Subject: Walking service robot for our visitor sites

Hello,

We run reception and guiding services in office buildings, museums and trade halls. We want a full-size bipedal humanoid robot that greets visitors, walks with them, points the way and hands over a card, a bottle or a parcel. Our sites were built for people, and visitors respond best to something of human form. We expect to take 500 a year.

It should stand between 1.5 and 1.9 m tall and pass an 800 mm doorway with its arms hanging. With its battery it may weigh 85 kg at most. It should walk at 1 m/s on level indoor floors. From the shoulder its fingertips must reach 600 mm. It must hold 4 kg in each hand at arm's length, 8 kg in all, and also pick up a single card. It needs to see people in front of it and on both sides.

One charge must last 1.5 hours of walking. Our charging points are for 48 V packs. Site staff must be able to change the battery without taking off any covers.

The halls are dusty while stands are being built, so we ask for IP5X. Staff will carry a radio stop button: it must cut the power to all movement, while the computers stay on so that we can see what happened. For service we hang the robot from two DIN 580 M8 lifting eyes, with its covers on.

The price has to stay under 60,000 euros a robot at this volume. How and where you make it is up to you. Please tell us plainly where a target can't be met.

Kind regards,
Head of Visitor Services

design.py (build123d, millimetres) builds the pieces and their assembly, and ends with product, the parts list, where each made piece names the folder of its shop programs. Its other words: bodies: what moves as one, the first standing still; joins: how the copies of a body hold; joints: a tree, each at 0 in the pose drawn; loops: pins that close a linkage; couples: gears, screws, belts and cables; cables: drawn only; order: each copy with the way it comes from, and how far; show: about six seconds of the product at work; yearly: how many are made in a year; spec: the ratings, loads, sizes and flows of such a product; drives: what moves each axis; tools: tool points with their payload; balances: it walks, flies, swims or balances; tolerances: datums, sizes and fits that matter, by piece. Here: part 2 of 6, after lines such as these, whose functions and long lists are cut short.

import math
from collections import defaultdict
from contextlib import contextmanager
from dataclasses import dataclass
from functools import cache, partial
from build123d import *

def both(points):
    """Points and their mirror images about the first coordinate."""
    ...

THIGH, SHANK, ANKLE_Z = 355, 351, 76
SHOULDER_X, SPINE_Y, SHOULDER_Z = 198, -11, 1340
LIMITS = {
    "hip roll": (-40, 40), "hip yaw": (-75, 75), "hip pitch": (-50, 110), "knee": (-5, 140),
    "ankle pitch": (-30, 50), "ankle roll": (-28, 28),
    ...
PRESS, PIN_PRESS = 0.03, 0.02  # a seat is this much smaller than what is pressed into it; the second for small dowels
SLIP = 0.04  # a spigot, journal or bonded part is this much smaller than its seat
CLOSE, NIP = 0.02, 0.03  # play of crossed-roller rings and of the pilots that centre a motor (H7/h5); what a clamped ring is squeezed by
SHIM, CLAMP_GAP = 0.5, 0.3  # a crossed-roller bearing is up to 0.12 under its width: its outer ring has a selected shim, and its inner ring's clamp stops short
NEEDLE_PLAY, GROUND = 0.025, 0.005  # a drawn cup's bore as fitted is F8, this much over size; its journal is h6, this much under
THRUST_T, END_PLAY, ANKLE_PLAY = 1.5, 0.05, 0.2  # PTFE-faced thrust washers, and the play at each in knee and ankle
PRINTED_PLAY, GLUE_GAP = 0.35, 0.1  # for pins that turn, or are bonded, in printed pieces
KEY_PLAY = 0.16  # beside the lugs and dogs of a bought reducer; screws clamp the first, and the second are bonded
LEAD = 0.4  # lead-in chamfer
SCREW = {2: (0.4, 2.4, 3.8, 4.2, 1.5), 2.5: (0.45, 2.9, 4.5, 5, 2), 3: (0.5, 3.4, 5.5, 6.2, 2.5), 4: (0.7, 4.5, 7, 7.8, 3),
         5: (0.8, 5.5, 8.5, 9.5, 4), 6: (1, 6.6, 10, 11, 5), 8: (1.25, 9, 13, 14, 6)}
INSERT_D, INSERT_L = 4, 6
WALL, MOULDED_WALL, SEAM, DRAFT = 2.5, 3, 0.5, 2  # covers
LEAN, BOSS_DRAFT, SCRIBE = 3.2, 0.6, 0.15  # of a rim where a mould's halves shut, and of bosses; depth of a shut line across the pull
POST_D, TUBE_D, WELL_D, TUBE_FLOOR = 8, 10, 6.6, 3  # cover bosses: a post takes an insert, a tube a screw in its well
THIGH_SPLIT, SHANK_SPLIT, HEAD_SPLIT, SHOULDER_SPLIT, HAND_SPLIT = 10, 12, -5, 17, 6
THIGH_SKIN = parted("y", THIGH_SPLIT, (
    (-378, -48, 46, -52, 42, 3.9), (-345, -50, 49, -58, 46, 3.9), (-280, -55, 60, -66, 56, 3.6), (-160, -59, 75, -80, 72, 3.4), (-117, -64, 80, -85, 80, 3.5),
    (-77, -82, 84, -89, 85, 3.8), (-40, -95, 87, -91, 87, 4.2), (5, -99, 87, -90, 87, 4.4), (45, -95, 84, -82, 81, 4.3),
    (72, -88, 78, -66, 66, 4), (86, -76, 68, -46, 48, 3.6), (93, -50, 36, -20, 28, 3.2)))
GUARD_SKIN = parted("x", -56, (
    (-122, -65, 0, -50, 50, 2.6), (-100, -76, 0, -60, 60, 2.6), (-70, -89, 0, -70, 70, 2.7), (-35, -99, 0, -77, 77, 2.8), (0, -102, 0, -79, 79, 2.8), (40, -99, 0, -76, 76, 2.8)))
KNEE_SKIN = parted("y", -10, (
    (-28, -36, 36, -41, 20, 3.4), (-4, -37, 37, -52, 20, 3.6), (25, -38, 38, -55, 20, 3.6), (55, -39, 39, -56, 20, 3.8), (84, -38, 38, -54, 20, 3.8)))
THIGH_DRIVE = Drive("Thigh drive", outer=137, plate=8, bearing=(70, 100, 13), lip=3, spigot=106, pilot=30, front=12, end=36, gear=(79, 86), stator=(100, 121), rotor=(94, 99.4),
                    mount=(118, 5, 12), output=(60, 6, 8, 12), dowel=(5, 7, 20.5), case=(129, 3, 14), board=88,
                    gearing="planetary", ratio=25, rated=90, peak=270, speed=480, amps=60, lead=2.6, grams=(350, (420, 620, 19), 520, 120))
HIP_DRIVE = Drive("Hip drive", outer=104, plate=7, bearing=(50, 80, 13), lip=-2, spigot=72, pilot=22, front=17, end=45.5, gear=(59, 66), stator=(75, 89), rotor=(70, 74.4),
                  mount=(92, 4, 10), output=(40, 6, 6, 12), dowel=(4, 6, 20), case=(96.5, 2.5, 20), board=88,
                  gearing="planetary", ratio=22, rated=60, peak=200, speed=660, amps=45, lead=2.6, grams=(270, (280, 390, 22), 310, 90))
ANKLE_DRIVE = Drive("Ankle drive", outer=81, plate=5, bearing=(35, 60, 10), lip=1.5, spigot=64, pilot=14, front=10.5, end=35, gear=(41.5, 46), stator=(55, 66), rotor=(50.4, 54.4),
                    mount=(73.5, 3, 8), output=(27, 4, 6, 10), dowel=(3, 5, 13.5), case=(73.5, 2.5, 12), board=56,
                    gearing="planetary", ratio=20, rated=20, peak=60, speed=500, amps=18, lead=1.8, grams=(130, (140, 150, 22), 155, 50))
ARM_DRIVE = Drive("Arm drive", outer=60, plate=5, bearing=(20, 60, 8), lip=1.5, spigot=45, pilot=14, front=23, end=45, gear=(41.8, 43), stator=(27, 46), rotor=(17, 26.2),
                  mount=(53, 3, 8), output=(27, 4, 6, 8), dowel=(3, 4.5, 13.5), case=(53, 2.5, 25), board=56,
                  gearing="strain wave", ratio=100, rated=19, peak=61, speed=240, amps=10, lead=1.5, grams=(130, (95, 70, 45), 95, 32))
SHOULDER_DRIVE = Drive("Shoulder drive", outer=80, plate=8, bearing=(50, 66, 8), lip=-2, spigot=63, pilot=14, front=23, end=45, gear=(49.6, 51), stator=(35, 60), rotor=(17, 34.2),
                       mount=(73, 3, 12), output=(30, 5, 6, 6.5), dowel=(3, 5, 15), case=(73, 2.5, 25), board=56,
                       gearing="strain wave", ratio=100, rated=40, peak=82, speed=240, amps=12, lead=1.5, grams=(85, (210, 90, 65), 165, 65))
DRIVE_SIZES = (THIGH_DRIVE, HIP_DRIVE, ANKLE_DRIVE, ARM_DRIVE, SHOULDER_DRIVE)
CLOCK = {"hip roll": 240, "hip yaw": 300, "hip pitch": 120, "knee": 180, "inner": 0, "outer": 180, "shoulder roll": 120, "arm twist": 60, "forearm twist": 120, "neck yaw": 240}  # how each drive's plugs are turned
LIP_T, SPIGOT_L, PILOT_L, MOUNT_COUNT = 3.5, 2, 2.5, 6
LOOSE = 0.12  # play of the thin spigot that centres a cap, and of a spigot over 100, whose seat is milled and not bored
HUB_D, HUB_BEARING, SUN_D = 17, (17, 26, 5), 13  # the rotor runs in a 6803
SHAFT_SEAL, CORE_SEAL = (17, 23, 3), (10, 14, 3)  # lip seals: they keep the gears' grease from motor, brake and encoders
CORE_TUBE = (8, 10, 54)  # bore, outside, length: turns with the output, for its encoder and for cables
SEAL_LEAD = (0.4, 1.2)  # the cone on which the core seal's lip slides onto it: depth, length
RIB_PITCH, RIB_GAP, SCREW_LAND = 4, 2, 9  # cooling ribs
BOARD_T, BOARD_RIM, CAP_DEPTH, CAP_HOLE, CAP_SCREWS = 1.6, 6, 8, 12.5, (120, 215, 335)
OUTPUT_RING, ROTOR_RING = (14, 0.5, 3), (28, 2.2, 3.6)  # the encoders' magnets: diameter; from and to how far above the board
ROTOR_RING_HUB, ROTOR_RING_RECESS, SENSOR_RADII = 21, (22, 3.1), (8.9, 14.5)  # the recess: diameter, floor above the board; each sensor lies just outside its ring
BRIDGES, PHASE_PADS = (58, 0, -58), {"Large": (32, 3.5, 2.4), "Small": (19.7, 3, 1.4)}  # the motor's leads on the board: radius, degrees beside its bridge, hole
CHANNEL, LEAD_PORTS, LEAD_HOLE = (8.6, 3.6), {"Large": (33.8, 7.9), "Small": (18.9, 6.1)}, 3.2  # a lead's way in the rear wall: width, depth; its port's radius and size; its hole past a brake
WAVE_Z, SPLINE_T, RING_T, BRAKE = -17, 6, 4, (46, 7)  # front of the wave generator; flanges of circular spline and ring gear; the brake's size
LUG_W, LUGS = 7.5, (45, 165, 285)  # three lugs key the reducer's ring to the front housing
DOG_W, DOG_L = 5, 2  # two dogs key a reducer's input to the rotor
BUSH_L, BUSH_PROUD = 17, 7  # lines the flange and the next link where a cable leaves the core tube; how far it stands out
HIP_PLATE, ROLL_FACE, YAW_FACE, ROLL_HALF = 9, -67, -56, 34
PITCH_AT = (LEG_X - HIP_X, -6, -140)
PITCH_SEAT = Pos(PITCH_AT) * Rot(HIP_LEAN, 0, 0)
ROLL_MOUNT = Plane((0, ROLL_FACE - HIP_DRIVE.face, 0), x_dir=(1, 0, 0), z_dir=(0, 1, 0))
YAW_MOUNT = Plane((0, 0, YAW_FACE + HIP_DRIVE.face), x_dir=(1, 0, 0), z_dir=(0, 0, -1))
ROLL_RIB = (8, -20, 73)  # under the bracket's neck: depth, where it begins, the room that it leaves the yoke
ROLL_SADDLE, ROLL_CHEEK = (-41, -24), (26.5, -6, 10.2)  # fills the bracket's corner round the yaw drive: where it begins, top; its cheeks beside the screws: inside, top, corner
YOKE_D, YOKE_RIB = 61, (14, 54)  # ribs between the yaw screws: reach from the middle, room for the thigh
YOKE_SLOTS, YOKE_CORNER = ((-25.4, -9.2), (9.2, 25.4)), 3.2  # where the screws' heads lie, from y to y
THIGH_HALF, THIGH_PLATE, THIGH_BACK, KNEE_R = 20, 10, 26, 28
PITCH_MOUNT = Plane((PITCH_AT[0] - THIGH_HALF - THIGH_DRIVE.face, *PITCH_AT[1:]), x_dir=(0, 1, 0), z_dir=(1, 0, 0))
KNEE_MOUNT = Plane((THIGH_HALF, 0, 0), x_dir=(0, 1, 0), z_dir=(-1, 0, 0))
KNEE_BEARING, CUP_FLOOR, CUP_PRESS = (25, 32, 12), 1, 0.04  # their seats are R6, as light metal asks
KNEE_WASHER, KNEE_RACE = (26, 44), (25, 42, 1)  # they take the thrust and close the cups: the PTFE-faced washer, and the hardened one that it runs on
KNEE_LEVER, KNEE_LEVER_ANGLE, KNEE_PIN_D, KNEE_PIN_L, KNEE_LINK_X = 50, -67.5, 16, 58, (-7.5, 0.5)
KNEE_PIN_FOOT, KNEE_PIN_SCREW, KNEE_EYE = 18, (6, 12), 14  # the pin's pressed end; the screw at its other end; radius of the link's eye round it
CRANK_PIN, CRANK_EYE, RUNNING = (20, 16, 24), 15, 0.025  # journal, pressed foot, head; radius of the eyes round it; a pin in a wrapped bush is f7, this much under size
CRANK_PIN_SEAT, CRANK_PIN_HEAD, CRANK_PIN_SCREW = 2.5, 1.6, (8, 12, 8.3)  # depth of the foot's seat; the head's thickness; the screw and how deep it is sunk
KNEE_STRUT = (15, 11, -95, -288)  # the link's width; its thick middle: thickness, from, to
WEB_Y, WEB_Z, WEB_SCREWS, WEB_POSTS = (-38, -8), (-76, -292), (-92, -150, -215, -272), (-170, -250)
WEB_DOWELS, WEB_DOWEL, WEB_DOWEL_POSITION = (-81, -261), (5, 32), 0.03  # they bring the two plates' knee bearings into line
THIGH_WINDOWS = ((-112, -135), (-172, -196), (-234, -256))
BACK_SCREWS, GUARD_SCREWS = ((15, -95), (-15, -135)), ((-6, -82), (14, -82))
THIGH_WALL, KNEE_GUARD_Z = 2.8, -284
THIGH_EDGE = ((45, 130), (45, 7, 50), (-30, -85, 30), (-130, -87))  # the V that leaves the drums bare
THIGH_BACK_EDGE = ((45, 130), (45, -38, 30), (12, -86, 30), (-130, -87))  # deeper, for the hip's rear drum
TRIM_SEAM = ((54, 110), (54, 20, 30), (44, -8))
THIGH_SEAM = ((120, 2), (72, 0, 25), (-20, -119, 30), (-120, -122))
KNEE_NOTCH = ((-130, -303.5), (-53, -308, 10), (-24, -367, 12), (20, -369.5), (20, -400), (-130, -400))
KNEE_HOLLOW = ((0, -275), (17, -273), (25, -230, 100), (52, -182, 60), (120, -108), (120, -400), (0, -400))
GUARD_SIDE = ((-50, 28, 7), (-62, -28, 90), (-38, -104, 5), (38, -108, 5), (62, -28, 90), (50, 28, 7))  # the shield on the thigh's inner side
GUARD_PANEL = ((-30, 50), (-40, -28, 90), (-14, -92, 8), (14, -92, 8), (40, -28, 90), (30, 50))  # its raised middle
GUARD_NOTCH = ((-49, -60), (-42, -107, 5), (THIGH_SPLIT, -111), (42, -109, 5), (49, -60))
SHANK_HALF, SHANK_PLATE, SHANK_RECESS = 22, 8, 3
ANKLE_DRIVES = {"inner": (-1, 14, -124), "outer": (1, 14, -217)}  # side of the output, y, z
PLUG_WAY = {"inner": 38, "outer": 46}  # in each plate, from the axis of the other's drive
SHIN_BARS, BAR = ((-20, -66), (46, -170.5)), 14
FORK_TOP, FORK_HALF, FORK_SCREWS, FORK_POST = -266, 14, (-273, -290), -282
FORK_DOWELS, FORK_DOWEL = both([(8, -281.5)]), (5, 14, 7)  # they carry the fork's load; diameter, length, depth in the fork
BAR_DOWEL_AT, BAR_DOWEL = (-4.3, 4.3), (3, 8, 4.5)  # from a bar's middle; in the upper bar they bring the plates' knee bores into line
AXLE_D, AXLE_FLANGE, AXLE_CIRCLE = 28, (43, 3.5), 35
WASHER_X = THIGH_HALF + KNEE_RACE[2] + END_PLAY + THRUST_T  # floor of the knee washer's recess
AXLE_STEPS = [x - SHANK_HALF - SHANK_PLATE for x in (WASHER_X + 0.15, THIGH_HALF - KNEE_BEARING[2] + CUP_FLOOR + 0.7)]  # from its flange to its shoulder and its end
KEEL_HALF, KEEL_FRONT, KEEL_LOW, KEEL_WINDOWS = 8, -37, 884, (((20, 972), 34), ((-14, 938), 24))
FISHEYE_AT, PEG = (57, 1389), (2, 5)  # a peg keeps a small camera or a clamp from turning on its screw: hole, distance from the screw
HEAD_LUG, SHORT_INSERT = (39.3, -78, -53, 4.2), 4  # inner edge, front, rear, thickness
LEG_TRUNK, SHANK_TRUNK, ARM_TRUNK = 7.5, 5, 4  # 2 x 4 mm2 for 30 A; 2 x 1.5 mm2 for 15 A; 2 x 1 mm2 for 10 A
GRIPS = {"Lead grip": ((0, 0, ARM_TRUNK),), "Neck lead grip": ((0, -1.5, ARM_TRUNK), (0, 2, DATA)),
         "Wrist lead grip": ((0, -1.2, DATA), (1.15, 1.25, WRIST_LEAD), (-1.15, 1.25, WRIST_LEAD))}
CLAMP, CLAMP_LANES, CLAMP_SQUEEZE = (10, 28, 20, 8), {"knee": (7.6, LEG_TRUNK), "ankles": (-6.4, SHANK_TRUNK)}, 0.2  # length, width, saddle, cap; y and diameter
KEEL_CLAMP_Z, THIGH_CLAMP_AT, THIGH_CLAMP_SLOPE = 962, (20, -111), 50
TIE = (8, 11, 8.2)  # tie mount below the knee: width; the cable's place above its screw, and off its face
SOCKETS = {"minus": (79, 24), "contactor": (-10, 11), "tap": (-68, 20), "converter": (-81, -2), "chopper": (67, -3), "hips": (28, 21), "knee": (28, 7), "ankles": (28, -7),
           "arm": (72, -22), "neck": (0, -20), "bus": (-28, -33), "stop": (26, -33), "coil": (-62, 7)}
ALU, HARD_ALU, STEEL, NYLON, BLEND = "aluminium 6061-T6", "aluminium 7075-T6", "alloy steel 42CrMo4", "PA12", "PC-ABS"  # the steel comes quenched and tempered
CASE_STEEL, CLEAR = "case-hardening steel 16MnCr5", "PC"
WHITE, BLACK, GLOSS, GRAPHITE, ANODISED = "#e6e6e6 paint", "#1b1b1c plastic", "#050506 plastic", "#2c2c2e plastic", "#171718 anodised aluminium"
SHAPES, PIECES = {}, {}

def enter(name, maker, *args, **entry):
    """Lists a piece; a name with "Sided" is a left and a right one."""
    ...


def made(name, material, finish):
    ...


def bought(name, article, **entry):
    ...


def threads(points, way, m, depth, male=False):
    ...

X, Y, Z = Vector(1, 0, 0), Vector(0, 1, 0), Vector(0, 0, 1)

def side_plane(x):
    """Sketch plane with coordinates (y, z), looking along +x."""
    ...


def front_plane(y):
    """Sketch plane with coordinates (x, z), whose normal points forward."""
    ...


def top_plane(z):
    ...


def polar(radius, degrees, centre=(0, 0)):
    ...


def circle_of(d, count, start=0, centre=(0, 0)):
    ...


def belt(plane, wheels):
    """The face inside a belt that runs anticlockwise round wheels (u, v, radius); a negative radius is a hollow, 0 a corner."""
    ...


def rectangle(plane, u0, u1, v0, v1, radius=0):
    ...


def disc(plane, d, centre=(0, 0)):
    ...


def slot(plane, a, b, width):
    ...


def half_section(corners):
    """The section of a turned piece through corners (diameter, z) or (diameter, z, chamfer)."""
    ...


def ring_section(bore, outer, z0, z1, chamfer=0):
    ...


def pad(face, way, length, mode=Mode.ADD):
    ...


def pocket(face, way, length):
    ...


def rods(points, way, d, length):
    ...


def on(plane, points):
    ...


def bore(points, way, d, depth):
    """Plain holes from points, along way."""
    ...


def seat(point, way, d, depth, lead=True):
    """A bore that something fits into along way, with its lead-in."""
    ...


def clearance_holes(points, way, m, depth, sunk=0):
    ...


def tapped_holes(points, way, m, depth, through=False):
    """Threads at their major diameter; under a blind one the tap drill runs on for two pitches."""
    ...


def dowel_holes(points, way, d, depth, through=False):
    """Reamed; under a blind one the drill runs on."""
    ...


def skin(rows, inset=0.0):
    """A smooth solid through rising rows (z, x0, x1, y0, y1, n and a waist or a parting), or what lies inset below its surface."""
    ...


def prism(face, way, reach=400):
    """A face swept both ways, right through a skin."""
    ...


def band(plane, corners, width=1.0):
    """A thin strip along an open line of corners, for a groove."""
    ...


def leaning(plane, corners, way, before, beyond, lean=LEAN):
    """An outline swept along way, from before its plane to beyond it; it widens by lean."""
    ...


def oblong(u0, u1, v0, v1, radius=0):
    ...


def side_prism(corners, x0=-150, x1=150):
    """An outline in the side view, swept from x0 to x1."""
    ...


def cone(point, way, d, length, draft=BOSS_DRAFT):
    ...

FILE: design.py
class Moulding:
    """Gives a moulded shell its features, and notes for the toolmaker which half forms them. The cavity leaves along pull."""

    def shell(self, body, pull, extent, wall=WALL, room=None):
        """The wall of a body inside an extent, whose faces look toward the core and are the mould's parting. body: a skin's rows, or what gives the solid at an inset."""
        self.body, self.pull, self.extent, self.wall = body if callable(body) else partial(skin, body), pull, extent, wall
        self.outside, self.room = self.body(0), room or self.body(wall)
        self.openings, self.recesses, self.bosses, self.wells = [], [], [], []
        add(self.outside)
        add(extent, mode=Mode.INTERSECT)
        add(self.room, mode=Mode.SUBTRACT)

    def opening(self, solid):
        """A cut through the wall whose faces look toward the cavity."""
        self.openings.append(solid)
        add(solid, mode=Mode.SUBTRACT)

    def recess(self, solid):
        self.recesses.append(solid)
        add(solid, mode=Mode.SUBTRACT)

    def groove(self, strip, depth=SCRIBE):
        """A shut line or a sunk panel, where a strip crosses the skin."""
        for part in strip.cut(self.body(depth)).solids():
            self.recess(part)

    def boss(self, solid, *holes):
        """It ends in the middle of the wall."""
        for part in (solid & self.body(self.wall / 2)).solids():
            self.rib(part.cut(*holes) if holes else part)

    def rib(self, solid):
        self.bosses.append(solid)
        add(solid)

    def to_wall(self, point, d):
        """How far a pin of this size goes from a point along the pull."""
        face = Plane(Vector(point), z_dir=self.pull)
        return min(max((hit - p).dot(self.pull) for hit, _ in self.room.find_intersection_points(Axis(p, self.pull))) for p in on(face, circle_of(d, 4)))

    def posts(self, points, d=POST_D, hole=INSERT_D, depth=INSERT_L + 1):
        """Bosses from points out to the wall, each with a seat for an insert, and cored under it."""
        for p in points:
            reach = self.to_wall(p, hole) - 0.3
            pin = rods([p], self.pull, hole, min(depth, reach))[0]
            self.boss(cone(p, self.pull, d, reach + 30), pin.fuse(cone(p, self.pull, hole - 0.1, reach, -1)) if reach > depth + 1 else pin)

    def tubes(self, points):
        """Screw wells from points out through the wall."""
        for p in points:
            reach = self.to_wall(p, TUBE_D) + 40
            self.boss(cone(p, self.pull, TUBE_D, reach))
            self.well(cone(Vector(p) + self.pull * TUBE_FLOOR, self.pull, WELL_D, reach).fuse(*rods([p], self.pull, SCREW[3][1], TUBE_FLOOR + 1)))

    def well(self, solid):
        """Formed by a pin of the cavity."""
        self.wells.append(solid)
        add(solid, mode=Mode.SUBTRACT)


def moulded(name, material, finish, *args):
    return lambda maker: enter(name, lambda: maker(Moulding(), *args), material=material, finish=finish) or maker


# ---------------------------------------------------------------- standard parts
def make_screw(m, length):
    pitch, _, head, _, key = SCREW[m]
    with BuildPart() as part:
        revolve(half_section([(0, -length), (m, -length, 0.12 * m), (m, 0), (head, 0), (head, m, 0.1 * m), (0, m)]), Axis.Z)
        with BuildSketch(top_plane(m)):
            RegularPolygon(key / 2, 6, major_radius=False)
        extrude(amount=-0.55 * m, mode=Mode.SUBTRACT)
    return part.part


def make_pin(d, length):
    with BuildPart() as part:
        revolve(half_section([(0, 0), (d, 0, 0.1 * d), (d, length, 0.1 * d), (0, length)]), Axis.Z)
    return part.part


def make_ring(bore_d, outer, z0, z1):
    """A bearing ring, bush, magnet ring or motor part, by its catalogue sizes."""
    with BuildPart() as part:
        revolve(ring_section(bore_d, outer, z0, z1), Axis.Z)
    return part.part


def enter_bearing(name, article, size, grams=None, finish="steel"):
    bore_d, outer, width = size
    split = (bore_d + outer) / 2 if grams else bore_d + (outer - bore_d) / 3
    mass = {"grams": grams / 2, "material": "steel", "finish": finish} if grams else {}
    enter(name + " inner ring", make_ring, bore_d, split - 0.1, 0, width, bought=article, **mass)
    enter(name + " outer ring", make_ring, split, outer, 0, width, bought=article, **mass)


def enter_washer(name, article, bore_d, outer, thickness, finish="steel"):
    grams = round(0.00617 * (outer ** 2 - bore_d ** 2) * thickness, 1)
    enter(name, make_ring, bore_d + SLIP, outer, 0, thickness, bought=f"{article} {bore_d} x {outer} x {thickness}", grams=grams, material="steel", finish=finish)


enter("Insert M3", make_ring, 3, INSERT_D, -INSERT_L, 0, bought=f"INSERT M3x{INSERT_L}")
enter("Short insert M3", make_ring, 3, INSERT_D, -SHORT_INSERT, 0, bought=f"INSERT M3x{SHORT_INSERT}")


# ---------------------------------------------------------------- rotary drives
def mount_holes(d, plane=Plane.XY, z=0):
    return on(plane.offset(z), circle_of(d.mount[0], MOUNT_COUNT))


def output_holes(d, plane=Plane.XY, z=0):
    return on(plane.offset(z), circle_of(d.output[0], d.output[2]))


def case_holes(d, z):
    return on(top_plane(z), circle_of(d.case[0], MOUNT_COUNT, 15))


def cap_holes(d, z):
    return on(top_plane(z), [polar((d.board - BOARD_RIM) / 2, angle) for angle in CAP_SCREWS])


def phase_pads(d):
    radius, lead, _ = PHASE_PADS[d.cap]
    return [polar(radius, 90 + angle - lead) for angle in BRIDGES]


def lead_angles(d):
    """Where the three phase leads and the thermistor's lie; the board is turned over."""
    return [*(90 - angle + PHASE_PADS[d.cap][1] for angle in BRIDGES), 270]


def lead_holes(d, z):
    return on(top_plane(z), [polar(PHASE_PADS[d.cap][0], angle) for angle in lead_angles(d)])


def housing_dowel(d, plane=Plane.XY, clock=0):
    return on(plane, [polar(d.mount[0] / 2, 90 + clock)])


def flange_dowel(d, plane=Plane.XY, z=0, clock=0):
    return on(plane.offset(z), [polar(d.dowel[2], 90 + clock)])


def twinned(points, across):
    """A piece that serves both sides has its dowel holes mirrored too."""
    images = [p - across * 2 * p.dot(across) for p in points if across and abs(p.dot(across)) > 0.01]
    return [*points, *images]


def ring_lugs(d, play=0):
    """The lugs of the reducer's ring, or with play their notches in the front housing's rear face."""
    root, length = (d.rim / 2, RING_T / 2) if d.nested else (d.bed / 2, 3)
    lug = Solid.extrude(rectangle(top_plane(d.joint), root - 3, d.outer / 2 - 1.6 + play / 2, -(LUG_W + play) / 2, (LUG_W + play) / 2, 2.1), Z * (length + play))
    return [lug.rotate(Axis.Z, angle) for angle in LUGS]


def dogs(d, play=0):
    """The dogs of the reducer's input, or with play their slot across the rotor hub."""
    face, reach = (-d.end - 1, SUN_D / 2 - 0.2) if d.nested else (WAVE_Z, HUB_D / 2 + 1)
    return Solid.extrude(slot(top_plane(face), (0, -reach), (0, reach), DOG_W + play), -Z * (DOG_L - 0.2 + 0.2 * bool(play)))


def drive_seat(d, plane, recess=0, lead=True, clock=0, twin=None):
    """In the link that carries a drive: spigot bore, dowel hole, sunk screws, and a recess where the link is thicker."""
    seat(plane.origin, plane.z_dir, d.spigot, d.plate, lead)
    dowel_holes(twinned(housing_dowel(d, plane, clock), twin), plane.z_dir, d.dowel[0] + CLOSE, d.plate, through=True)
    clearance_holes(mount_holes(d, plane, d.plate), -plane.z_dir, d.mount[1], d.plate, d.mount[1] + 0.2)
    if recess:
        bore([plane.origin], -plane.z_dir, d.outer + 0.6, recess)


def head_room(d, thickness, sunk):
    """How deep the output's screws are sunk in a link."""
    return sunk and (thickness - 5.6 if d is SHOULDER_DRIVE else d.output[1] + 0.2)


def output_seat(d, plane, thickness, sunk=False, pilot_depth=None, lead=True, clocks=(0,), twin=None):
    """In the link that a drive turns: pilot bore, dowel hole and screw holes."""
    seat(plane.offset(d.face).origin, plane.z_dir, d.pilot, pilot_depth or thickness, lead)
    dowels = twinned([p for clock in clocks for p in flange_dowel(d, plane, d.face, clock)], twin)
    dowel_holes(dowels, plane.z_dir, d.dowel[0] + CLOSE, d.dowel[0] + 1 if pilot_depth else thickness, through=not pilot_depth)
    clearance_holes(output_holes(d, plane, d.face + thickness), -plane.z_dir, d.output[1], thickness, head_room(d, thickness, sunk))


def make_front_housing(d):
    """Shim and bearing slide in against the lip; the case screws clamp them there, through the reducer's ring."""
    bed, spigot, lip, floor = d.bed + CLOSE, d.spigot - (LOOSE if d.spigot > 100 else SLIP), d.lip + SHIM, d.back + 0.1
    top = min(lip + LIP_T, d.plate)
    rear = [(d.rim, d.joint, LEAD), (d.rim, floor), (bed, floor, LEAD)] if d.nested else [(bed, d.joint, LEAD)]
    thin = d.nested and d.mount[0] < d.rim
    with BuildPart() as part:
        revolve(half_section([(d.race + 1, top), (spigot, top, LEAD), (spigot, 0), (d.outer, 0, LEAD), (d.outer, d.joint, LEAD), *rear, (bed, lip), (d.race + 1, lip)]), Axis.Z)
        add(ring_lugs(d, KEY_PLAY), mode=Mode.SUBTRACT)
        tapped_holes(mount_holes(d), -Z, d.mount[1], -floor if thin else 8.5, through=thin)
        dowel_holes(housing_dowel(d), -Z, d.dowel[0] - PIN_PRESS, -floor if thin else d.dowel[1], through=thin)
        clearance_holes(case_holes(d, 0), -Z, d.case[1], -d.joint, d.case[1] + 0.2)
    return part.part


def make_spacer_housing(d):
    """The front housing behind a bolted bearing: it centres that on the reducer's ring, and takes the ring's lugs."""
    bed = d.bed + CLOSE
    with BuildPart() as part:
        revolve(half_section([(bed, d.back, LEAD), (d.outer, d.back, LEAD), (d.outer, d.joint, LEAD), (bed, d.joint, LEAD)]), Axis.Z)
        add(ring_lugs(d, KEY_PLAY), mode=Mode.SUBTRACT)
        clearance_holes(mount_holes(d, z=d.back), -Z, d.mount[1], 2)  # room for the mounting screws' tips
        dowel_holes(housing_dowel(d, top_plane(d.back)), -Z, d.dowel[0] - PIN_PRESS, d.dowel[1])
        clearance_holes(case_holes(d, d.back), -Z, d.case[1], d.back - d.joint)
    return part.part


def make_bolted_outer_ring(d):
    """As on strain wave units, it has a spigot on each face, and the screws go through it."""
    spigot, rear = d.spigot - SLIP, d.back - SPIGOT_L
    with BuildPart() as part:
        revolve(half_section([(d.race, SPIGOT_L), (spigot, SPIGOT_L, LEAD), (spigot, 0), (d.outer, 0, LEAD), (d.outer, d.back, LEAD), (d.bed, d.back), (d.bed, rear, LEAD), (d.race, rear)]), Axis.Z)
        tapped_holes(mount_holes(d), -Z, d.mount[1], -d.back, through=True)
        dowel_holes(housing_dowel(d), -Z, d.dowel[0] + CLOSE, -d.back, through=True)
        clearance_holes(case_holes(d, 0), -Z, d.case[1], -d.back, d.case[1] + 0.2)
    return part.part


def make_bolted_inner_ring(d):
    with BuildPart() as part:
        revolve(ring_section(d.bearing[0], d.race - 0.1, d.back, d.lip), Axis.Z)
        clearance_holes(output_holes(d, z=d.lip), -Z, d.output[1], d.bearing[2])
        dowel_holes(flange_dowel(d, z=d.lip), -Z, d.dowel[0] + CLOSE, d.bearing[2], through=True)
    return part.part


def rib_gaps(d):
    """The front edge of each groove between the cooling ribs."""
    first = -d.front - SCREW_LAND
    return [first - k * RIB_PITCH for k in range(int((first - d.wall) // RIB_PITCH))] if d.waist == d.outer else []


def make_motor_housing(d):
    """It carries the stator. In a leg drive each lead is potted in a channel of the rear wall, below the rotor."""
    boss, bed, lip, land = d.board + 1 - LOOSE, HUB_BEARING[1] + CLOSE, d.wall - HUB_BEARING[2], -d.front - SCREW_LAND
    if d.nested:
        step = [(d.stator[0] + 14, d.wall - 3), (d.stator[0] + 14, lip - 1, LEAD), (boss, lip - 1)] if d.stator[0] + 12 > boss else [(boss, d.wall - 3)]
        outside = [(d.outer, d.wall - 3, 2), *step]
        inside = [(d.room, d.wall), (d.room, d.back - RING_T), (d.rim, d.back - RING_T), (d.rim, -d.front, LEAD)]
    else:
        ledge = d.wall + BRAKE[1] + 2
        outside = [*[(d.outer, land, LEAD), (d.waist, land)] * (d.waist < d.outer), (d.waist, d.seat + SPIGOT_L, LEAD), (boss, d.seat + SPIGOT_L)]
        inside = [(BRAKE[0], d.wall), *[(BRAKE[0], ledge, LEAD), (d.room, ledge)] * (d.room > BRAKE[0]), (d.room, -d.front, LEAD)]
    with BuildPart() as part:
        revolve(half_section([(d.outer, -d.front, LEAD), *outside, (boss, d.seat, LEAD), (d.board - 2 * BOARD_RIM, d.seat), (d.board - 2 * BOARD_RIM, lip - 1),
                              (bed - 3, lip - 1), (bed - 3, lip), (bed, lip), (bed, d.wall, LEAD), *inside]), Axis.Z)
        for z in rib_gaps(d):
            revolve(ring_section(d.room + 4, d.outer + 2, z - RIB_GAP, z), Axis.Z, mode=Mode.SUBTRACT)
        tapped_holes(case_holes(d, -d.front), -Z, d.case[1], 6.5)
        tapped_holes(cap_holes(d, d.seat), Z, 2.5, 6)
        if d.nested:
            radius, size = LEAD_PORTS[d.cap]
            for angle in lead_angles(d):
                pocket(slot(top_plane(d.wall), polar(radius, angle), polar(d.stator[0] / 2, angle), CHANNEL[0]), -Z, CHANNEL[1])
                bore([(*polar(radius, angle), d.wall)], -Z, size, d.wall - lip + 1)
        else:
            bore(lead_holes(d, d.wall), -Z, LEAD_HOLE, d.wall - lip + 1)
    return part.part


def make_output_flange(d):
    """Its hub stops short of the reducer, so that the output's screws clamp the bearing's inner ring between the two. Its dowel slides in, and is bonded."""
    hub, pilot, end, floor = d.bearing[0] - CLOSE / 2, d.pilot - SLIP, d.back + CLAMP_GAP, d.back + PILOT_L + 0.5
    with BuildPart() as part:
        revolve(half_section([(CORE_TUBE[1] + SLIP, d.face + SPIGOT_L), (pilot, d.face + SPIGOT_L, LEAD), (pilot, d.face), (d.race - 1, d.face, LEAD), (d.race - 1, d.lip),
                              (hub, d.lip), (hub, end, LEAD), (d.pilot - PRESS, end, LEAD), (d.pilot - PRESS, floor), (CORE_TUBE[1] + SLIP, floor)]), Axis.Z)
        clearance_holes(output_holes(d, z=d.face), -Z, d.output[1], d.face - d.back)
        dowel_holes(flange_dowel(d, z=d.face), -Z, d.dowel[0] + CLOSE, d.face - d.back, through=True)
    return part.part


def make_rotor_hub(d):
    """A bell round the ring gear, with the magnets on its outside, or a plain hollow shaft."""
    journal, tail, web, lip = HUB_D + PRESS / 3, d.wall - HUB_BEARING[2] - 1.5, -d.end - 1, d.back - RING_T - 2
    if d.nested:
        hole, inside, drum = SUN_D, d.rotor[0] - 2.4, d.rotor[0] - SLIP
        corners = [(hole, web, LEAD), (inside, web), (inside, lip), (drum, lip, LEAD), (drum, web), (d.rotor[0] + 2, web), (d.rotor[0] + 2, web - 2, LEAD),
                   (HUB_D + 2.5, web - 2), (HUB_D + 2.5, d.wall), (journal, d.wall)]
    else:
        hole, collar = CORE_TUBE[1] + 1, d.wall + BRAKE[1]
        corners = [(hole, WAVE_Z), (journal, WAVE_Z, LEAD), (journal, collar + 2), (HUB_D + 2.5, collar + 2), (HUB_D + 2.5, collar), (journal, collar)]
    with BuildPart() as part:
        revolve(half_section([*corners, (journal, tail, LEAD), (CORE_SEAL[1], tail, LEAD), (CORE_SEAL[1], tail + CORE_SEAL[2]), (hole, tail + CORE_SEAL[2])]), Axis.Z)
        add(dogs(d, KEY_PLAY), mode=Mode.SUBTRACT)
    return part.part


def make_drive_cap(d):
    """z = 0 is the driver board's seat."""
    with BuildPart() as part:
        revolve(half_section([(d.board + 1, SPIGOT_L, LEAD), (d.board + 4, SPIGOT_L), (d.board + 4, -CAP_DEPTH, 1), (CAP_HOLE, -CAP_DEPTH, LEAD), (CAP_HOLE, 1.5 - CAP_DEPTH),
                              (d.board - 2 * BOARD_RIM, 1.5 - CAP_DEPTH), (d.board - 2 * BOARD_RIM, -BOARD_T), (d.board + 1, -BOARD_T)]), Axis.Z)
        clearance_holes(cap_holes(d, -CAP_DEPTH), Z, 2.5, CAP_DEPTH - BOARD_T, 2.7)
        pocket(rectangle(top_plane(-CAP_DEPTH), -d.notch / 2, d.notch / 2, -d.board, 26 - d.board / 2, 4), Z, CAP_DEPTH - BOARD_T + 0.5)
    return part.part


def make_driver_board(d):
    with BuildPart() as part:
        revolve(ring_section(CORE_TUBE[0] + 1, d.board, 0, BOARD_T), Axis.Z)
        bore([Vector(-p.X, p.Y, 0) for p in cap_holes(d, 0)], Z, 2.7, BOARD_T)  # it lies face down
        bore(on(Plane.XY, phase_pads(d)), Z, PHASE_PADS[d.cap][2], BOARD_T)
    return part.part


@made("Core tube", STEEL, "steel")
def make_core_tube(stock=0):
    """The core seal runs on it, so it is hardened and plunge ground. Its front end goes through the seal first. stock is what is left for grinding."""
    (hole, outside, length), (depth, run) = CORE_TUBE, SEAL_LEAD
    with BuildPart() as part:
        revolve(half_section([(hole, 0), (outside + 2 * stock, 0, 0.2 + stock), (outside + 2 * stock, length - run * (1 + stock / depth)), (outside - 2 * depth, length), (hole, length)]), Axis.Z)
    return part.part


def seal_z(d):
    """The rear face of the shaft seal, in the wall that closes the reducer."""
    return -d.end if d.nested else -d.front - 0.2 - SHAFT_SEAL[2]


def make_reducer_ring(d):
    """Flanged ring gear or circular spline, closed at the rear. It is the clamp ring of an output bearing that isn't bolted, and its lugs take the torque."""
    face, rear, (_, seal, width) = d.back - SPIGOT_L - 0.5 if d.bolted else d.back + NIP, seal_z(d), SHAFT_SEAL
    if d.nested:
        corners = [(d.race + 1, face), (d.rim - CLOSE, face), (d.rim - CLOSE, d.back - RING_T), (d.gear[1], d.back - RING_T), (d.gear[1], rear), (seal, rear), (seal, rear + width),
                   (seal + 3, rear + width), (seal + 3, rear + 1.5), (d.gear[0], rear + 1.5), (d.gear[0], d.back - 0.5), *[(d.race + 1, d.back - 0.5)] * (d.race + 1 > d.gear[0])]
    else:
        skirt, teeth, wall = max(d.race, d.gear[1]) + 1, d.gear[1] + 0.4, -d.front - SPIGOT_L
        corners = [(skirt, face), (d.bed, face), (d.bed, d.joint), (d.outer, d.joint), (d.outer, -d.front), (d.room - CLOSE, -d.front), (d.room - CLOSE, wall), (seal + 3, wall),
                   (seal + 3, rear), (seal, rear), (seal, rear + width), (teeth, rear + width), (teeth, WAVE_Z), (skirt, WAVE_Z)]
    with BuildPart() as part:
        add(ring_lugs(d))
        bore([(0, 0, 0)], -Z, d.gear[1] + 2 if d.nested else d.bed - 1, d.end)
        revolve(half_section(corners), Axis.Z)
        if not d.nested:
            clearance_holes(case_holes(d, d.joint), -Z, d.case[1], SPLINE_T)
    return part.part


def make_reducer_output(d):
    """Planet carrier with its planets, or flexspline."""
    boss, tube, clamp = d.back - d.output[3], CORE_TUBE[1] + SLIP, min(d.race - 1, d.gear[0] - 0.8 if d.nested else d.race)
    end = seal_z(d) + SHAFT_SEAL[2] + 0.4
    rear = [(clamp, end), (HUB_D + 0.6, end), (HUB_D + 0.6, boss - 2), (tube, boss - 2)] if d.nested else \
           [(clamp, d.back - 2.5), (d.gear[1], d.back - 2.5), (d.gear[1], end), (d.gear[0], end), (d.gear[0], boss), (tube, boss)]
    with BuildPart() as part:
        revolve(half_section([(tube, d.back + PILOT_L), (d.pilot, d.back + PILOT_L), (d.pilot, d.back), (clamp, d.back), *rear]), Axis.Z)
        bore(output_holes(d, z=d.back), -Z, d.output[1], d.output[3])
        bore(flange_dowel(d, z=d.back), -Z, d.dowel[0] + CLOSE, 5)
    return part.part


def make_reducer_input(d):
    """Sun gear on its hollow shaft, or wave generator; it runs in the reducer's own bearing."""
    top, hole = d.back - d.output[3] - 2.5, CORE_TUBE[1] + 1
    with BuildPart() as part:
        revolve(half_section([(hole, top), (HUB_D, top), (HUB_D, -d.end - 1), (SUN_D - SLIP, -d.end - 1), (SUN_D - SLIP, d.wall - 3), (hole, d.wall - 3)]) if d.nested
                else ring_section(HUB_D + SLIP, d.gear[0] - 0.4, seal_z(d) + SHAFT_SEAL[2] + 0.4, WAVE_Z), Axis.Z)
        add(dogs(d))
        bore([(0, 0, 0)], -Z, hole, -d.wall)
    return part.part


for d in DRIVE_SIZES:
    enter(d.name + " front housing", make_spacer_housing if d.bolted else make_front_housing, d, material=ALU, finish=ANODISED)
    enter(d.name + " motor housing", make_motor_housing, d, material=ALU, finish=ANODISED)
    enter(d.name + " rotor hub", make_rotor_hub, d, material=STEEL, finish="steel")
    reducer = {"bought": f"{d.gearing} reducer {d.ratio}:1, {'ring gear' if d.nested else 'flexspline'} {d.gear[1]} mm, {d.peak} N m peak", "material": "steel", "finish": "steel"}
    enter(d.name + " reducer ring", make_reducer_ring, d, grams=d.grams[1][0], **reducer)
    enter(d.name + " reducer output", make_reducer_output, d, grams=d.grams[1][1], threads=threads(output_holes(d, z=d.back), -Z, d.output[1], d.output[3]), **reducer)
    enter(d.name + " reducer input", make_reducer_input, d, grams=d.grams[1][2], **reducer)
    stack = (d.wall, d.back - RING_T - 1) if d.nested else (d.wall + BRAKE[1] + 2, -d.front - 3)
    motor = f"frameless motor {d.stator[1]} x {stack[1] - stack[0]:g}, 48 V {d.amps} A peak, with thermistor"
    enter(d.name + " stator", make_ring, d.stator[0], d.stator[1] - SLIP, *stack, bought=motor, grams=d.grams[2], material="steel", finish="copper")
    enter(d.name + " rotor", make_ring, d.rotor[0] + SLIP * (not d.nested), d.rotor[1], -d.end - 1 if d.nested else stack[0], stack[1] - 1, bought=motor, grams=d.grams[3], material="steel", finish="steel")
    enter(d.ring.format("flange"), make_output_flange, d, **({"material": STEEL, "finish": "blackened steel"} if d.peak > 100 else {"material": HARD_ALU, "finish": ANODISED}))
    article = "sealed crossed-roller bearing {} x {} x {}".format(*d.bearing)
    if d.bolted:
        rings = {"bought": article + " with mounting holes, for size 17 strain wave gears", "material": "steel", "finish": "blackened steel"}
        enter(d.ring.format("bearing") + " inner ring", make_bolted_inner_ring, d, grams=0.37 * d.grams[0], **rings)
        enter(d.ring.format("bearing") + " outer ring", make_bolted_outer_ring, d, grams=0.63 * d.grams[0], threads=threads(mount_holes(d), -Z, d.mount[1], -d.back), **rings)
    else:  # the ring is gauged in its housing, and the shim is chosen to nip it, from a set of 0.50 to 0.64 in steps of 0.02
        enter_bearing(d.ring.format("bearing"), article, d.bearing, d.grams[0])
        enter_washer(d.ring.format("shim"), "shim ring", max(d.bed - 10, round(d.race + 2)), d.bed, SHIM)
for d in (THIGH_DRIVE, ARM_DRIVE):
    enter(d.cap + " drive cap", make_drive_cap, d, material=ALU, finish=ANODISED)
    enter(d.cap + " driver board", make_driver_board, d, material="FR4", finish="black")
for name, (shaft, outside, width) in {"Shaft seal": SHAFT_SEAL, "Core seal": CORE_SEAL}.items():
    enter(name, make_ring, shaft, outside + PRESS, 0, width, bought=f"rotary shaft seal G {shaft} x {outside} x {width}", grams=outside / 20, material="rubber NBR", finish="black rubber")
enter("Long core bush", make_ring, *CORE_TUBE[:2], -BUSH_L, 0, bought=f"nylon cable bush 8 x 10 x {BUSH_L}", grams=0.4, material="PA6", finish=BLACK)
enter_bearing("Rotor bearing", "BEARING 6803", HUB_BEARING)
# What each ring's field adds at the other's sensor depends on the two angles alone; it is measured at run-in and taken out by a table.
enter("Output encoder ring", make_ring, CORE_TUBE[1] + SLIP, *OUTPUT_RING, bought="encoder magnet ring 10 x 14 x 2.5, N45H, diametral", grams=1.4, material="NdFeB", finish="nickel")


@bought("Rotor encoder ring", "encoder magnet ring 17 x 28 x 2.8, 7 pole pairs of N45H in a steel channel, on an aluminium hub", grams=3.3, material="NdFeB", finish=GRAPHITE)
def make_rotor_ring():
    """z = 0 is the board's seat. The field of so many poles dies away short of the output's sensor; the motors' pole pairs are a multiple of them."""
    (outside, face, back), (recess, floor), hole, bearing = ROTOR_RING, ROTOR_RING_RECESS, HUB_D + SLIP, ARM_DRIVE.wall - HUB_BEARING[2] - ARM_DRIVE.seat
    with BuildPart() as part:
        revolve(half_section([(hole, floor), (recess, floor), (recess, face), (outside, face), (outside, back), (ROTOR_RING_HUB, back), (ROTOR_RING_HUB, bearing), (hole, bearing)]), Axis.Z)
    return part.part

def make_lead_grip(leads):
    """It lines the driver board's hole, and its opening fits round the leads as they lie side by side."""
    wheels, face, length = [(u, v, d / 2 + GLUE_GAP) for u, v, d in leads], Plane.XY, BOARD_T + 2
    with BuildPart() as part:
        pad(disc(face, CORE_TUBE[0] + 1 - GLUE_GAP), -Z, length)
        pocket(belt(face, wheels) if len(wheels) > 1 else disc(face, 2 * wheels[0][2]), -Z, length)
    return part.part


for name, leads in GRIPS.items():
    enter(name, make_lead_grip, leads, bought=f"strain relief bush for leads of {' + '.join(str(lead[2]) for lead in leads)} in a hole of 9", grams=0.2, material="PA6", finish=BLACK)


@bought("Brake body", "spring-applied brake 46 x 7, 48 V 4 W, 0.5 N m", grams=40, material="steel", finish="zinc steel")
def make_brake_body():
    with BuildPart() as part:
        revolve(ring_section(27, BRAKE[0] - SLIP, 0, BRAKE[1]), Axis.Z)
        bore(lead_holes(ARM_DRIVE, 0), Z, LEAD_HOLE, BRAKE[1])
    return part.part


@bought("Brake hub", PIECES["Brake body"]["bought"], grams=8, material="steel", finish="steel")
def make_brake_hub():
    with BuildPart() as part:
        revolve(half_section([(HUB_D - PRESS, 0), (19.8, 0), (19.8, 1), (26.4, 1), (26.4, BRAKE[1]), (HUB_D - PRESS, BRAKE[1])]), Axis.Z)
    return part.part


# ---------------------------------------------------------------- hip


@made("Hip roll bracket", HARD_ALU, ANODISED)
def make_hip_roll_bracket():
    """The saddle's section modulus is 3,300 mm3: 44 MPa in a step at rated torque, 98 at the peak."""
    d, low, inner = HIP_DRIVE, YAW_FACE + 1, ROLL_FACE + HIP_PLATE
    under = top_plane(low - ROLL_RIB[0])
    with BuildPart() as part:
        pad(belt(under, [(0, 0, d.outer / 2), *both([(-ROLL_HALF - 12, inner, -12), (-ROLL_HALF, ROLL_FACE, 0)])]), Z, ROLL_RIB[0] + d.plate)
        pocket(rectangle(under, -60, 60, ROLL_RIB[1], 60), Z, ROLL_RIB[0])
        pocket(disc(under, ROLL_RIB[2]), Z, ROLL_RIB[0])
        bore([p for p in mount_holes(d, YAW_MOUNT, d.plate - 1) if p.Y < ROLL_RIB[1]], -Z, SCREW[d.mount[1]][3], ROLL_RIB[0] + 1)
        bore(twinned(housing_dowel(d, YAW_MOUNT.offset(d.plate), CLOCK["hip yaw"]), X), -Z, d.dowel[0] + 1, ROLL_RIB[0])  # to drive the dowel out
        pad(belt(front_plane(ROLL_FACE), [(-ROLL_HALF, low, 0), (ROLL_HALF, low, 0), (0, -4, ROLL_HALF)]), Y, HIP_PLATE)
        floor, (inside, top, corner) = top_plane(low + d.plate), ROLL_CHEEK
        pad(rectangle(floor, -ROLL_HALF, ROLL_HALF, ROLL_FACE + 1, ROLL_SADDLE[0]) - disc(floor, d.outer + 0.6), Z, top - low - d.plate)
        pocket(rectangle(top_plane(ROLL_SADDLE[1]), -inside, inside, inner, 0, corner), Z, top - ROLL_SADDLE[1])
        drive_seat(d, YAW_MOUNT, clock=CLOCK["hip yaw"], twin=X)
        output_seat(d, ROLL_MOUNT, HIP_PLATE)
    return part.part


@made("Sided hip yaw bracket", HARD_ALU, ANODISED)
def make_hip_yaw_bracket():
    """Its ribs give the neck a section modulus of 3,200 mm3: 23 MPa on one leg, 63 at the roll drive's peak."""
    d, low, (_, y, z), face = THIGH_DRIVE, YAW_FACE - HIP_PLATE, PITCH_AT, PITCH_MOUNT.origin.X
    reach, rear, middle = YOKE_RIB[0], YOKE_D / 2, side_plane(0)
    slots = [rectangle(middle, *span, z, low, YOKE_CORNER) for span in YOKE_SLOTS]
    heads = [disc(middle, 12, (p.Y, p.Z)) for p in mount_holes(d, PITCH_MOUNT)]
    with BuildPart() as part:
        pad(belt(top_plane(low), [(0, 0, rear), (reach, rear, 0), (-reach, rear, 0), (0, 0, rear), (-reach, -rear, 0), (reach, -rear, 0)]), Z, HIP_PLATE)
        pad(belt(side_plane(face), [(y, z, d.outer / 2), (rear, YAW_FACE, 0), (-rear, YAW_FACE, 0)]), X, d.plate)
        for way, room in ((-X, d.outer + 0.6), (X, 2 * YOKE_RIB[1])):
            for rib in (rectangle(middle, -rear, rear, z + 24, low + 1) - [*slots, *heads, disc(middle, room, (y, z))]).faces():
                pad(rib, way, reach)
        drive_seat(d, PITCH_MOUNT, clock=CLOCK["hip pitch"])
        output_seat(HIP_DRIVE, YAW_MOUNT, HIP_PLATE, pilot_depth=2.5)
    return part.part


# ---------------------------------------------------------------- thigh
def thigh_plate(x, hip_radius, way):
    """What the two thigh plates share; x is the outer face and way leads inward. The hollow lets the knee's pin come round."""
    pin = polar(KNEE_LEVER, KNEE_LEVER_ANGLE + LIMITS["knee"][1], (0, -THIGH))
    pad(belt(side_plane(x), [(0, 0, hip_radius), (-52, -110, -14), (WEB_Y[0] + 12, -300, 14), (0, -THIGH, KNEE_R), (*pin, -KNEE_PIN_D / 2 - 3), (THIGH_BACK - 12, -272, 12), (THIGH_BACK + 14, -78, -14)]), way, THIGH_PLATE)
    seat((x, 0, -THIGH), way, KNEE_BEARING[1] - CUP_PRESS, THIGH_PLATE)
    for top, low in THIGH_WINDOWS:
        pocket(slot(side_plane(x), (1, top), (1, low), 22), way, THIGH_PLATE)
    tapped_holes([(u, THIGH_BACK, z) for u, z in BACK_SCREWS if u * x > 0], -Y, 3, 7)
    dowel_holes(web_dowels(x), way, WEB_DOWEL[0] + CLOSE, THIGH_PLATE, through=True)


def web_dowels(x):
    return [(x, sum(WEB_Y) / 2, z) for z in WEB_DOWELS]


def web_screws(x):
    return [(x, sum(WEB_Y) / 2, z) for z in WEB_SCREWS]


@made("Sided inner thigh plate", HARD_ALU, ANODISED)
def make_inner_thigh_plate():
    with BuildPart() as part:
        thigh_plate(-THIGH_HALF, 46, X)
        output_seat(THIGH_DRIVE, Plane(PITCH_SEAT.inverse() * PITCH_MOUNT.location), THIGH_PLATE, sunk=True)
        tapped_holes(web_screws(-THIGH_HALF), X, 5, THIGH_PLATE, through=True)
        tapped_holes(on(side_plane(-THIGH_HALF), GUARD_SCREWS), X, 3, THIGH_PLATE, through=True)
        clamp_holes(THIGH_CLAMP, THIGH_PLATE)
    return part.part


@made("Sided outer thigh plate", HARD_ALU, ANODISED)
def make_outer_thigh_plate():
    with BuildPart() as part:
        thigh_plate(THIGH_HALF, THIGH_DRIVE.outer / 2, -X)
        bore([(THIGH_HALF - THIGH_PLATE, 0, 0)], X, 2 * (KNEE_LEVER + CRANK_EYE + 1), THIGH_PLATE - THIGH_DRIVE.plate)  # room for the crank
        drive_seat(THIGH_DRIVE, KNEE_MOUNT, clock=CLOCK["knee"])
        clearance_holes(web_screws(THIGH_HALF), -X, 5, THIGH_PLATE, 5)
    return part.part


def web_posts(y):
    return [(5, y, z) for z in WEB_POSTS]


@made("Thigh web", ALU, ANODISED)
def make_thigh_web():
    half = THIGH_HALF - THIGH_PLATE
    with BuildPart() as part:
        pad(rectangle(side_plane(-half), *WEB_Y, WEB_Z[1], WEB_Z[0], 5), X, 2 * half)
        clearance_holes(web_screws(-half), X, 5, 2 * half)
        dowel_holes(web_dowels(-half), X, WEB_DOWEL[0] - PIN_PRESS, 2 * half, through=True)
        clearance_holes(both(web_posts(WEB_Y[0])), Y, 3, WEB_Y[1] - WEB_Y[0])
        tapped_holes([(0, WEB_Y[0], KNEE_GUARD_Z)], Y, 3, 7)
        pocket(slot(side_plane(-half), (sum(WEB_Y) / 2, WEB_SCREWS[0] - 18), (sum(WEB_Y) / 2, WEB_SCREWS[1] + 18), 18), X, 2 * half)
    return part.part


CRANK_FACE = THIGH_HALF - THIGH_DRIVE.face


@made("Knee crank", STEEL, "blackened steel")
def make_knee_crank():
    """Drawn in the drive's frame, the pin between two screws."""
    d, pin = THIGH_DRIVE, polar(KNEE_LEVER, -KNEE_LEVER_ANGLE)
    with BuildPart() as part:
        pad(belt(top_plane(d.face), [(0, 0, d.output[0] / 2 + 9), (*pin, CRANK_EYE)]), Z, THIGH_PLATE)
        output_seat(d, Plane.XY, THIGH_PLATE, sunk=True, clocks=(0, -45))
        seat((*pin, d.face + THIGH_PLATE), -Z, CRANK_PIN[1], CRANK_PIN_SEAT)
        tapped_holes([(*pin, d.face + THIGH_PLATE)], -Z, CRANK_PIN_SCREW[0], THIGH_PLATE, through=True)
    return part.part


@made("Crank pin", STEEL, "steel")
def make_crank_pin():
    """Its pressed foot takes the link's force; a screw of class 12.9, with thread lock, clamps its shoulder on the crank against the moment."""
    (journal, foot, head), (screw, _, sunk), shoulder = CRANK_PIN, CRANK_PIN_SCREW, KNEE_LINK_X[0] - 0.2 - CRANK_FACE + THIGH_PLATE
    end, journal, foot = shoulder - CRANK_PIN_SEAT + 0.2, journal - RUNNING, foot + PRESS
    with BuildPart() as part:
        revolve(half_section([(0, end), (foot, end, LEAD), (foot, shoulder), (journal, shoulder), (journal, 0), (head, 0), (head, CRANK_PIN_HEAD, LEAD), (0, CRANK_PIN_HEAD)]), Axis.Z)
        clearance_holes([(0, 0, CRANK_PIN_HEAD)], -Z, screw, CRANK_PIN_HEAD - end, sunk)
    return part.part


@made("Knee link", STEEL, "blackened steel")
def make_knee_link():
    thickness, (width, middle, top, low) = KNEE_LINK_X[1] - KNEE_LINK_X[0], KNEE_STRUT
    hollow = 30 + width / 2
    with BuildPart() as part:
        pad(belt(side_plane(-thickness / 2), [(0, 0, CRANK_EYE), (-hollow, -30, -30), (-hollow, 25 - THIGH, -30), (0, -THIGH, KNEE_EYE), (hollow, 25 - THIGH, -30), (hollow, -30, -30)]), X, thickness)
        pad(rectangle(side_plane(-middle / 2), -width / 2, width / 2, low, top), X, middle)
        for z, pin in ((0, CRANK_PIN[0]), (-THIGH, KNEE_PIN_D)):  # H7, for wrapped bushes to ISO 3547
            seat((-thickness / 2, 0, z), X, pin + 2, thickness)
    return part.part


def axle_screws(x):
    return on(side_plane(x), circle_of(AXLE_CIRCLE, 3, 90))


@made("Knee axle", CASE_STEEL, "blackened steel")
def make_knee_axle(stock=0):
    """z = 0 is the outside of the shank plate. The needles run on its journal, which is case-hardened to 60 HRC and ground."""
    shoulder, end = AXLE_STEPS
    seated, journal = AXLE_D - SLIP + 2 * stock, KNEE_BEARING[0] - GROUND + 2 * stock
    with BuildPart() as part:
        revolve(half_section([(18, AXLE_FLANGE[1], LEAD), (AXLE_FLANGE[0], AXLE_FLANGE[1], LEAD), (AXLE_FLANGE[0], 0), (seated, 0), (seated, shoulder, LEAD + stock),
                              (journal, shoulder), (journal, end, LEAD + stock), (18, end, LEAD)]), Axis.Z)
        clearance_holes(on(Plane.XY, circle_of(AXLE_CIRCLE, 3, 90)), Z, 3, AXLE_FLANGE[1])
    return part.part


@bought("Cable clip", "self-adhesive cable clip for a cable of 5", grams=0.5, material="PA6", finish=BLACK)
def make_cable_clip():
    """z = 0 is the face that is stuck on."""
    with BuildPart() as part:
        pad(rectangle(front_plane(6), -5, 5, 0, 7.7, 1), -Y, 12)
        bore([(0, 6, 4.5)], -Y, SHANK_TRUNK + 0.1, 12)
        pocket(rectangle(front_plane(6), -1.5, 1.5, 4.5, 9), -Y, 12)
    return part.part


THIGH_CLAMP = Plane((-THIGH_HALF, *THIGH_CLAMP_AT), x_dir=(0, *polar(-1, THIGH_CLAMP_SLOPE)), z_dir=-X)
KEEL_CLAMP = Plane((KEEL_HALF, SPINE_Y + SOCKETS["knee"][1] - CLAMP_LANES["knee"][0], KEEL_CLAMP_Z), x_dir=-Z, z_dir=X)


def clamp_holes(plane, thickness):
    """In the plate that carries a trunk clamp: its thread, and the hole for its peg."""
    tapped_holes([plane.origin], -plane.z_dir, 4, thickness, through=True)
    bore(on(plane, [(0, PEG[1])]), -plane.z_dir, PEG[0] + 0.1, thickness)


def clamp_half(z, height):
    """What saddle and cap share: a block with the trunks' grooves, where the two meet."""
    length, width, saddle, _ = CLAMP
    pad(rectangle(top_plane(z), -length / 2, length / 2, -width / 2, width / 2, 1.5), Z, height)
    for y, d in CLAMP_LANES.values():
        bore([(-length / 2, y, saddle)], X, d - CLAMP_SQUEEZE, length)


@made("Trunk saddle", NYLON, BLACK)
def make_trunk_saddle():
    with BuildPart() as part:
        clamp_half(0, CLAMP[2])
        clearance_holes([(0, 0, 0)], Z, 4, CLAMP[2])
        add(rods([(0, PEG[1], 0)], -Z, PEG[0] - GLUE_GAP, 2))
    return part.part


@made("Trunk cap", NYLON, BLACK)
def make_trunk_cap():
    with BuildPart() as part:
        clamp_half(*CLAMP[2:])
        clearance_holes([(0, 0, sum(CLAMP[2:]))], -Z, 4, CLAMP[3], 4.2)
    return part.part


@bought("Tie mount", "screw-on tie mount M3 with its cable tie, for a cable of 5", grams=1, material="PA6", finish=BLACK)
def make_tie_mount():
    """z = 0 is the face that is screwed on; the cable runs along y, over the screw."""
    width, up, off = TIE
    with BuildPart() as part:
        pad(rectangle(Plane.XY, -width / 2, width / 2, -4.5, up + 2.5, 1), Z, 2)
        pad(belt(front_plane(up + 2), [(-width / 2, 0, 0), (width / 2, 0, 0), (0, off, SHANK_TRUNK / 2 + 1.2)]), -Y, 4.5)
        bore([(0, 0, off)], Y, SHANK_TRUNK, 2 * up)
        clearance_holes([(0, 0, 0)], Z, 3, 2)
    return part.part


@made("Knee pin", STEEL, "steel")
def make_knee_pin(stock=0):
    """z = 0 is its inner end, which a screw draws onto the floor of its seat; its foot is pressed into the outer plate.
    At the link's 9 kN it bends with 270 MPa, and its ends turn by 0.002. stock is what the lathe leaves for grinding."""
    journal, foot, step = KNEE_PIN_D - RUNNING + 2 * stock, KNEE_PIN_FOOT + PRESS + 2 * stock, KNEE_PIN_L - SHANK_PLATE
    with BuildPart() as part:
        revolve(half_section([(0, 0), (journal, 0, LEAD + stock), (journal, step), (foot, step, LEAD + stock), (foot, KNEE_PIN_L, LEAD + stock), (0, KNEE_PIN_L)]), Axis.Z)
        tapped_holes([(0, 0, 0)], Z, *KNEE_PIN_SCREW)
    return part.part


@bought("Knee bearing", "closed drawn-cup needle bearing BK2512, 25 x 32 x 12", grams=23, material="steel", finish="steel")
def make_knee_bearing():
    """z = 0 is its open end."""
    hole, outside, width = KNEE_BEARING
    with BuildPart() as part:
        revolve(half_section([(hole + NEEDLE_PLAY, 0), (outside, 0), (outside, -width, 0.8), (0, -width), (0, CUP_FLOOR - width), (hole + NEEDLE_PLAY, CUP_FLOOR - width)]), Axis.Z)
    return part.part


enter_washer("Knee race", "hardened axial washer AS", *KNEE_RACE)
enter_washer("Knee thrust washer", "PTFE-faced thrust washer", *KNEE_WASHER, THRUST_T, "bronze")
for name, pin in {"Knee bush": KNEE_PIN_D, "Crank bush": CRANK_PIN[0]}.items():  # the bore as fitted
    enter(name, make_ring, pin + CLOSE, pin + 2 + PRESS, -8, 0, bought=f"wrapped plain bush {pin} x {pin + 2} x 8", grams=pin / 5, material="bronze", finish="bronze")


def thigh_half(pull, edge):
    """What lies under the V, on one side of the seam."""
    face = front_plane(THIGH_SPLIT + pull.Y * 80)
    extent = leaning(face, [*edge, (edge[-1][0], -450), (140, -450), (140, edge[0][1])], pull, 80 - SEAM / 2, 80)
    return extent - side_prism(GUARD_NOTCH, -150, -48)


@moulded("Sided thigh front cover", BLEND, WHITE)
def make_thigh_front_cover(cover):
    """The trim along the V is moulded with it."""
    with BuildPart() as part:
        cover.shell(THIGH_SKIN, -Y, thigh_half(-Y, THIGH_EDGE), THIGH_WALL)
        cover.opening(side_prism(KNEE_NOTCH))
        cover.groove(prism(band(Plane.XZ, THIGH_SEAM), Y, 120), 0.8)
        cover.groove(prism(band(Plane.XZ, TRIM_SEAM), Y, 120))
        cover.groove(prism(band(Plane.YZ, [(-90, -298), (-48, -299, 16), (-20, -357, 8), (-4, -358)]), X, 100))
        cover.posts(web_posts(WEB_Y[0]))
    return part.part


@moulded("Sided thigh back cover", BLEND, WHITE)
def make_thigh_back_cover(cover):
    """The ankle's inner crank and outer rod pass it at full bend."""
    with BuildPart() as part:
        cover.shell(THIGH_SKIN, Y, thigh_half(Y, THIGH_BACK_EDGE), THIGH_WALL)
        cover.opening(side_prism(KNEE_HOLLOW))
        cover.opening(side_prism([(0, -199), (28, -197, 20), (56, -153, 8), (130, -148), (130, -400), (0, -400)]) & leaning(front_plane(60), oblong(-140, -33, -420, -100), Y, 70, 80))
        cover.opening(leaning(front_plane(58), oblong(33, 51, -300, -123, 8), Y, 14, 80))
        cover.groove(prism(band(Plane.XZ, THIGH_SEAM[:2] + ((50, -28),)), Y, 120), 0.8)
        cover.tubes([(x, THIGH_BACK, z) for x, z in BACK_SCREWS])
    return part.part


@moulded("Sided thigh guard", BLEND, GRAPHITE)
def make_thigh_guard(cover):
    face = side_plane(-80)
    with BuildPart() as part:
        cover.shell(GUARD_SKIN, -X, leaning(face, GUARD_SIDE, -X, 23, 70), 3)
        cover.groove(leaning(face, oblong(-90, 90, -118, 36), -X, 22, 40, 0) - leaning(face, GUARD_PANEL, -X, 30, 50, -LEAN), 1)
        cover.tubes(on(side_plane(-THIGH_HALF), GUARD_SCREWS))
    return part.part


@moulded("Knee guard", BLEND, GLOSS)
def make_knee_guard(cover):
    """Drawn about the knee; it hangs on the thigh's web."""
    with BuildPart() as part:
        cover.shell(KNEE_SKIN, -Y, leaning(front_plane(-50), oblong(-70, 70, -22, KNEE_GUARD_Z + THIGH + 8), -Y, 29, 70))
        cover.tubes([(0, WEB_Y[0], KNEE_GUARD_Z + THIGH)])
    return part.part


# ---------------------------------------------------------------- shank
def ankle_mount(which):
    s, y, z = ANKLE_DRIVES[which]
    return Plane((s * (SHANK_HALF + SHANK_RECESS), y, z), x_dir=(0, 1, 0), z_dir=(s, 0, 0))


KNEE_PIN_AT = polar(KNEE_LEVER, KNEE_LEVER_ANGLE)
TIE_MOUNT = Plane((0, SHIN_BARS[0][0] + BAR / 2, SHIN_BARS[0][1]), x_dir=-X, z_dir=Y)


def bar_dowel(x):
    return Vector(x, *SHIN_BARS[0]) + (0, *BAR_DOWEL_AT)


def make_shank_plate(which):
    s, (upper, lower), radius = ANKLE_DRIVES[which][0], [v[1:] for v in ANKLE_DRIVES.values()], ANKLE_DRIVE.outer / 2 + 3.5
    calf = radius if which == "outer" else ANKLE_DRIVE.outer / 2 - 2
    face, inward = side_plane(s * (SHANK_HALF + SHANK_PLATE)), -X * s
    with BuildPart() as part:
        pad(belt(face, [(0, 0, 29), (*lower, calf), (0, FORK_SCREWS[-1], 10), (*lower, calf), (*upper, radius)]), inward, SHANK_PLATE)
        drive_seat(ANKLE_DRIVE, ankle_mount(which), SHANK_RECESS, clock=CLOCK[which])
        if which == "inner":  # the recess runs out through the front edge
            pocket(rectangle(side_plane(-SHANK_HALF), -40, upper[0], upper[1] - 16, upper[1] + 16), -X, SHANK_RECESS)
        y, z = lower if which == "inner" else upper  # the other drive's cap, and the way to its plugs
        pocket(belt(face, [(y, z, ANKLE_DRIVE.board / 2 + 3), (y, z + PLUG_WAY[which], 10)]), inward, SHANK_PLATE)
        seat(face.origin, inward, AXLE_D, SHANK_PLATE)
        tapped_holes(axle_screws(face.origin.X), inward, 3, SHANK_PLATE, through=True)
        bore([(s * SHANK_HALF, 0, 0)], -inward, KNEE_WASHER[1] + 0.2, WASHER_X - SHANK_HALF)
        if s > 0:
            seat(*on(face, [KNEE_PIN_AT]), inward, KNEE_PIN_FOOT, SHANK_PLATE)
        else:  # the pin comes from inside, and is screwed to the seat's floor
            seat((-SHANK_HALF, *KNEE_PIN_AT), -X, KNEE_PIN_D, KNEE_PIN_L - 2 * SHANK_HALF - SHANK_PLATE)
            clearance_holes(on(face, [KNEE_PIN_AT]), inward, KNEE_PIN_SCREW[0], SHANK_PLATE)
        dowel_holes(on(face, FORK_DOWELS), inward, FORK_DOWEL[0] + CLOSE, SHANK_PLATE, through=True)
        dowel_holes([bar_dowel(face.origin.X)], inward, BAR_DOWEL[0] + CLOSE, SHANK_PLATE, through=True)
        clearance_holes(on(face, [*SHIN_BARS, *[(0, z) for z in FORK_SCREWS]]), inward, 4, SHANK_PLATE, 4.2)
    return part.part


for which in ANKLE_DRIVES:
    enter(f"Sided {which} shank plate", make_shank_plate, which, material=HARD_ALU, finish=ANODISED)


@made("Shin bar", ALU, ANODISED)
def make_shin_bar():
    with BuildPart() as part:
        Box(2 * SHANK_HALF, BAR, BAR)
        for s in (1, -1):
            tapped_holes([(s * SHANK_HALF, 0, 0)], -X * s, 4, 10)
            dowel_holes([(s * SHANK_HALF, *BAR_DOWEL_AT)], -X * s, BAR_DOWEL[0] - PIN_PRESS, BAR_DOWEL[2])
        clearance_holes(both([(7, -BAR / 2, 0)]), Y, 3, BAR)
        tapped_holes([(0, BAR / 2, 0)], -Y, 3, 8)
    return part.part
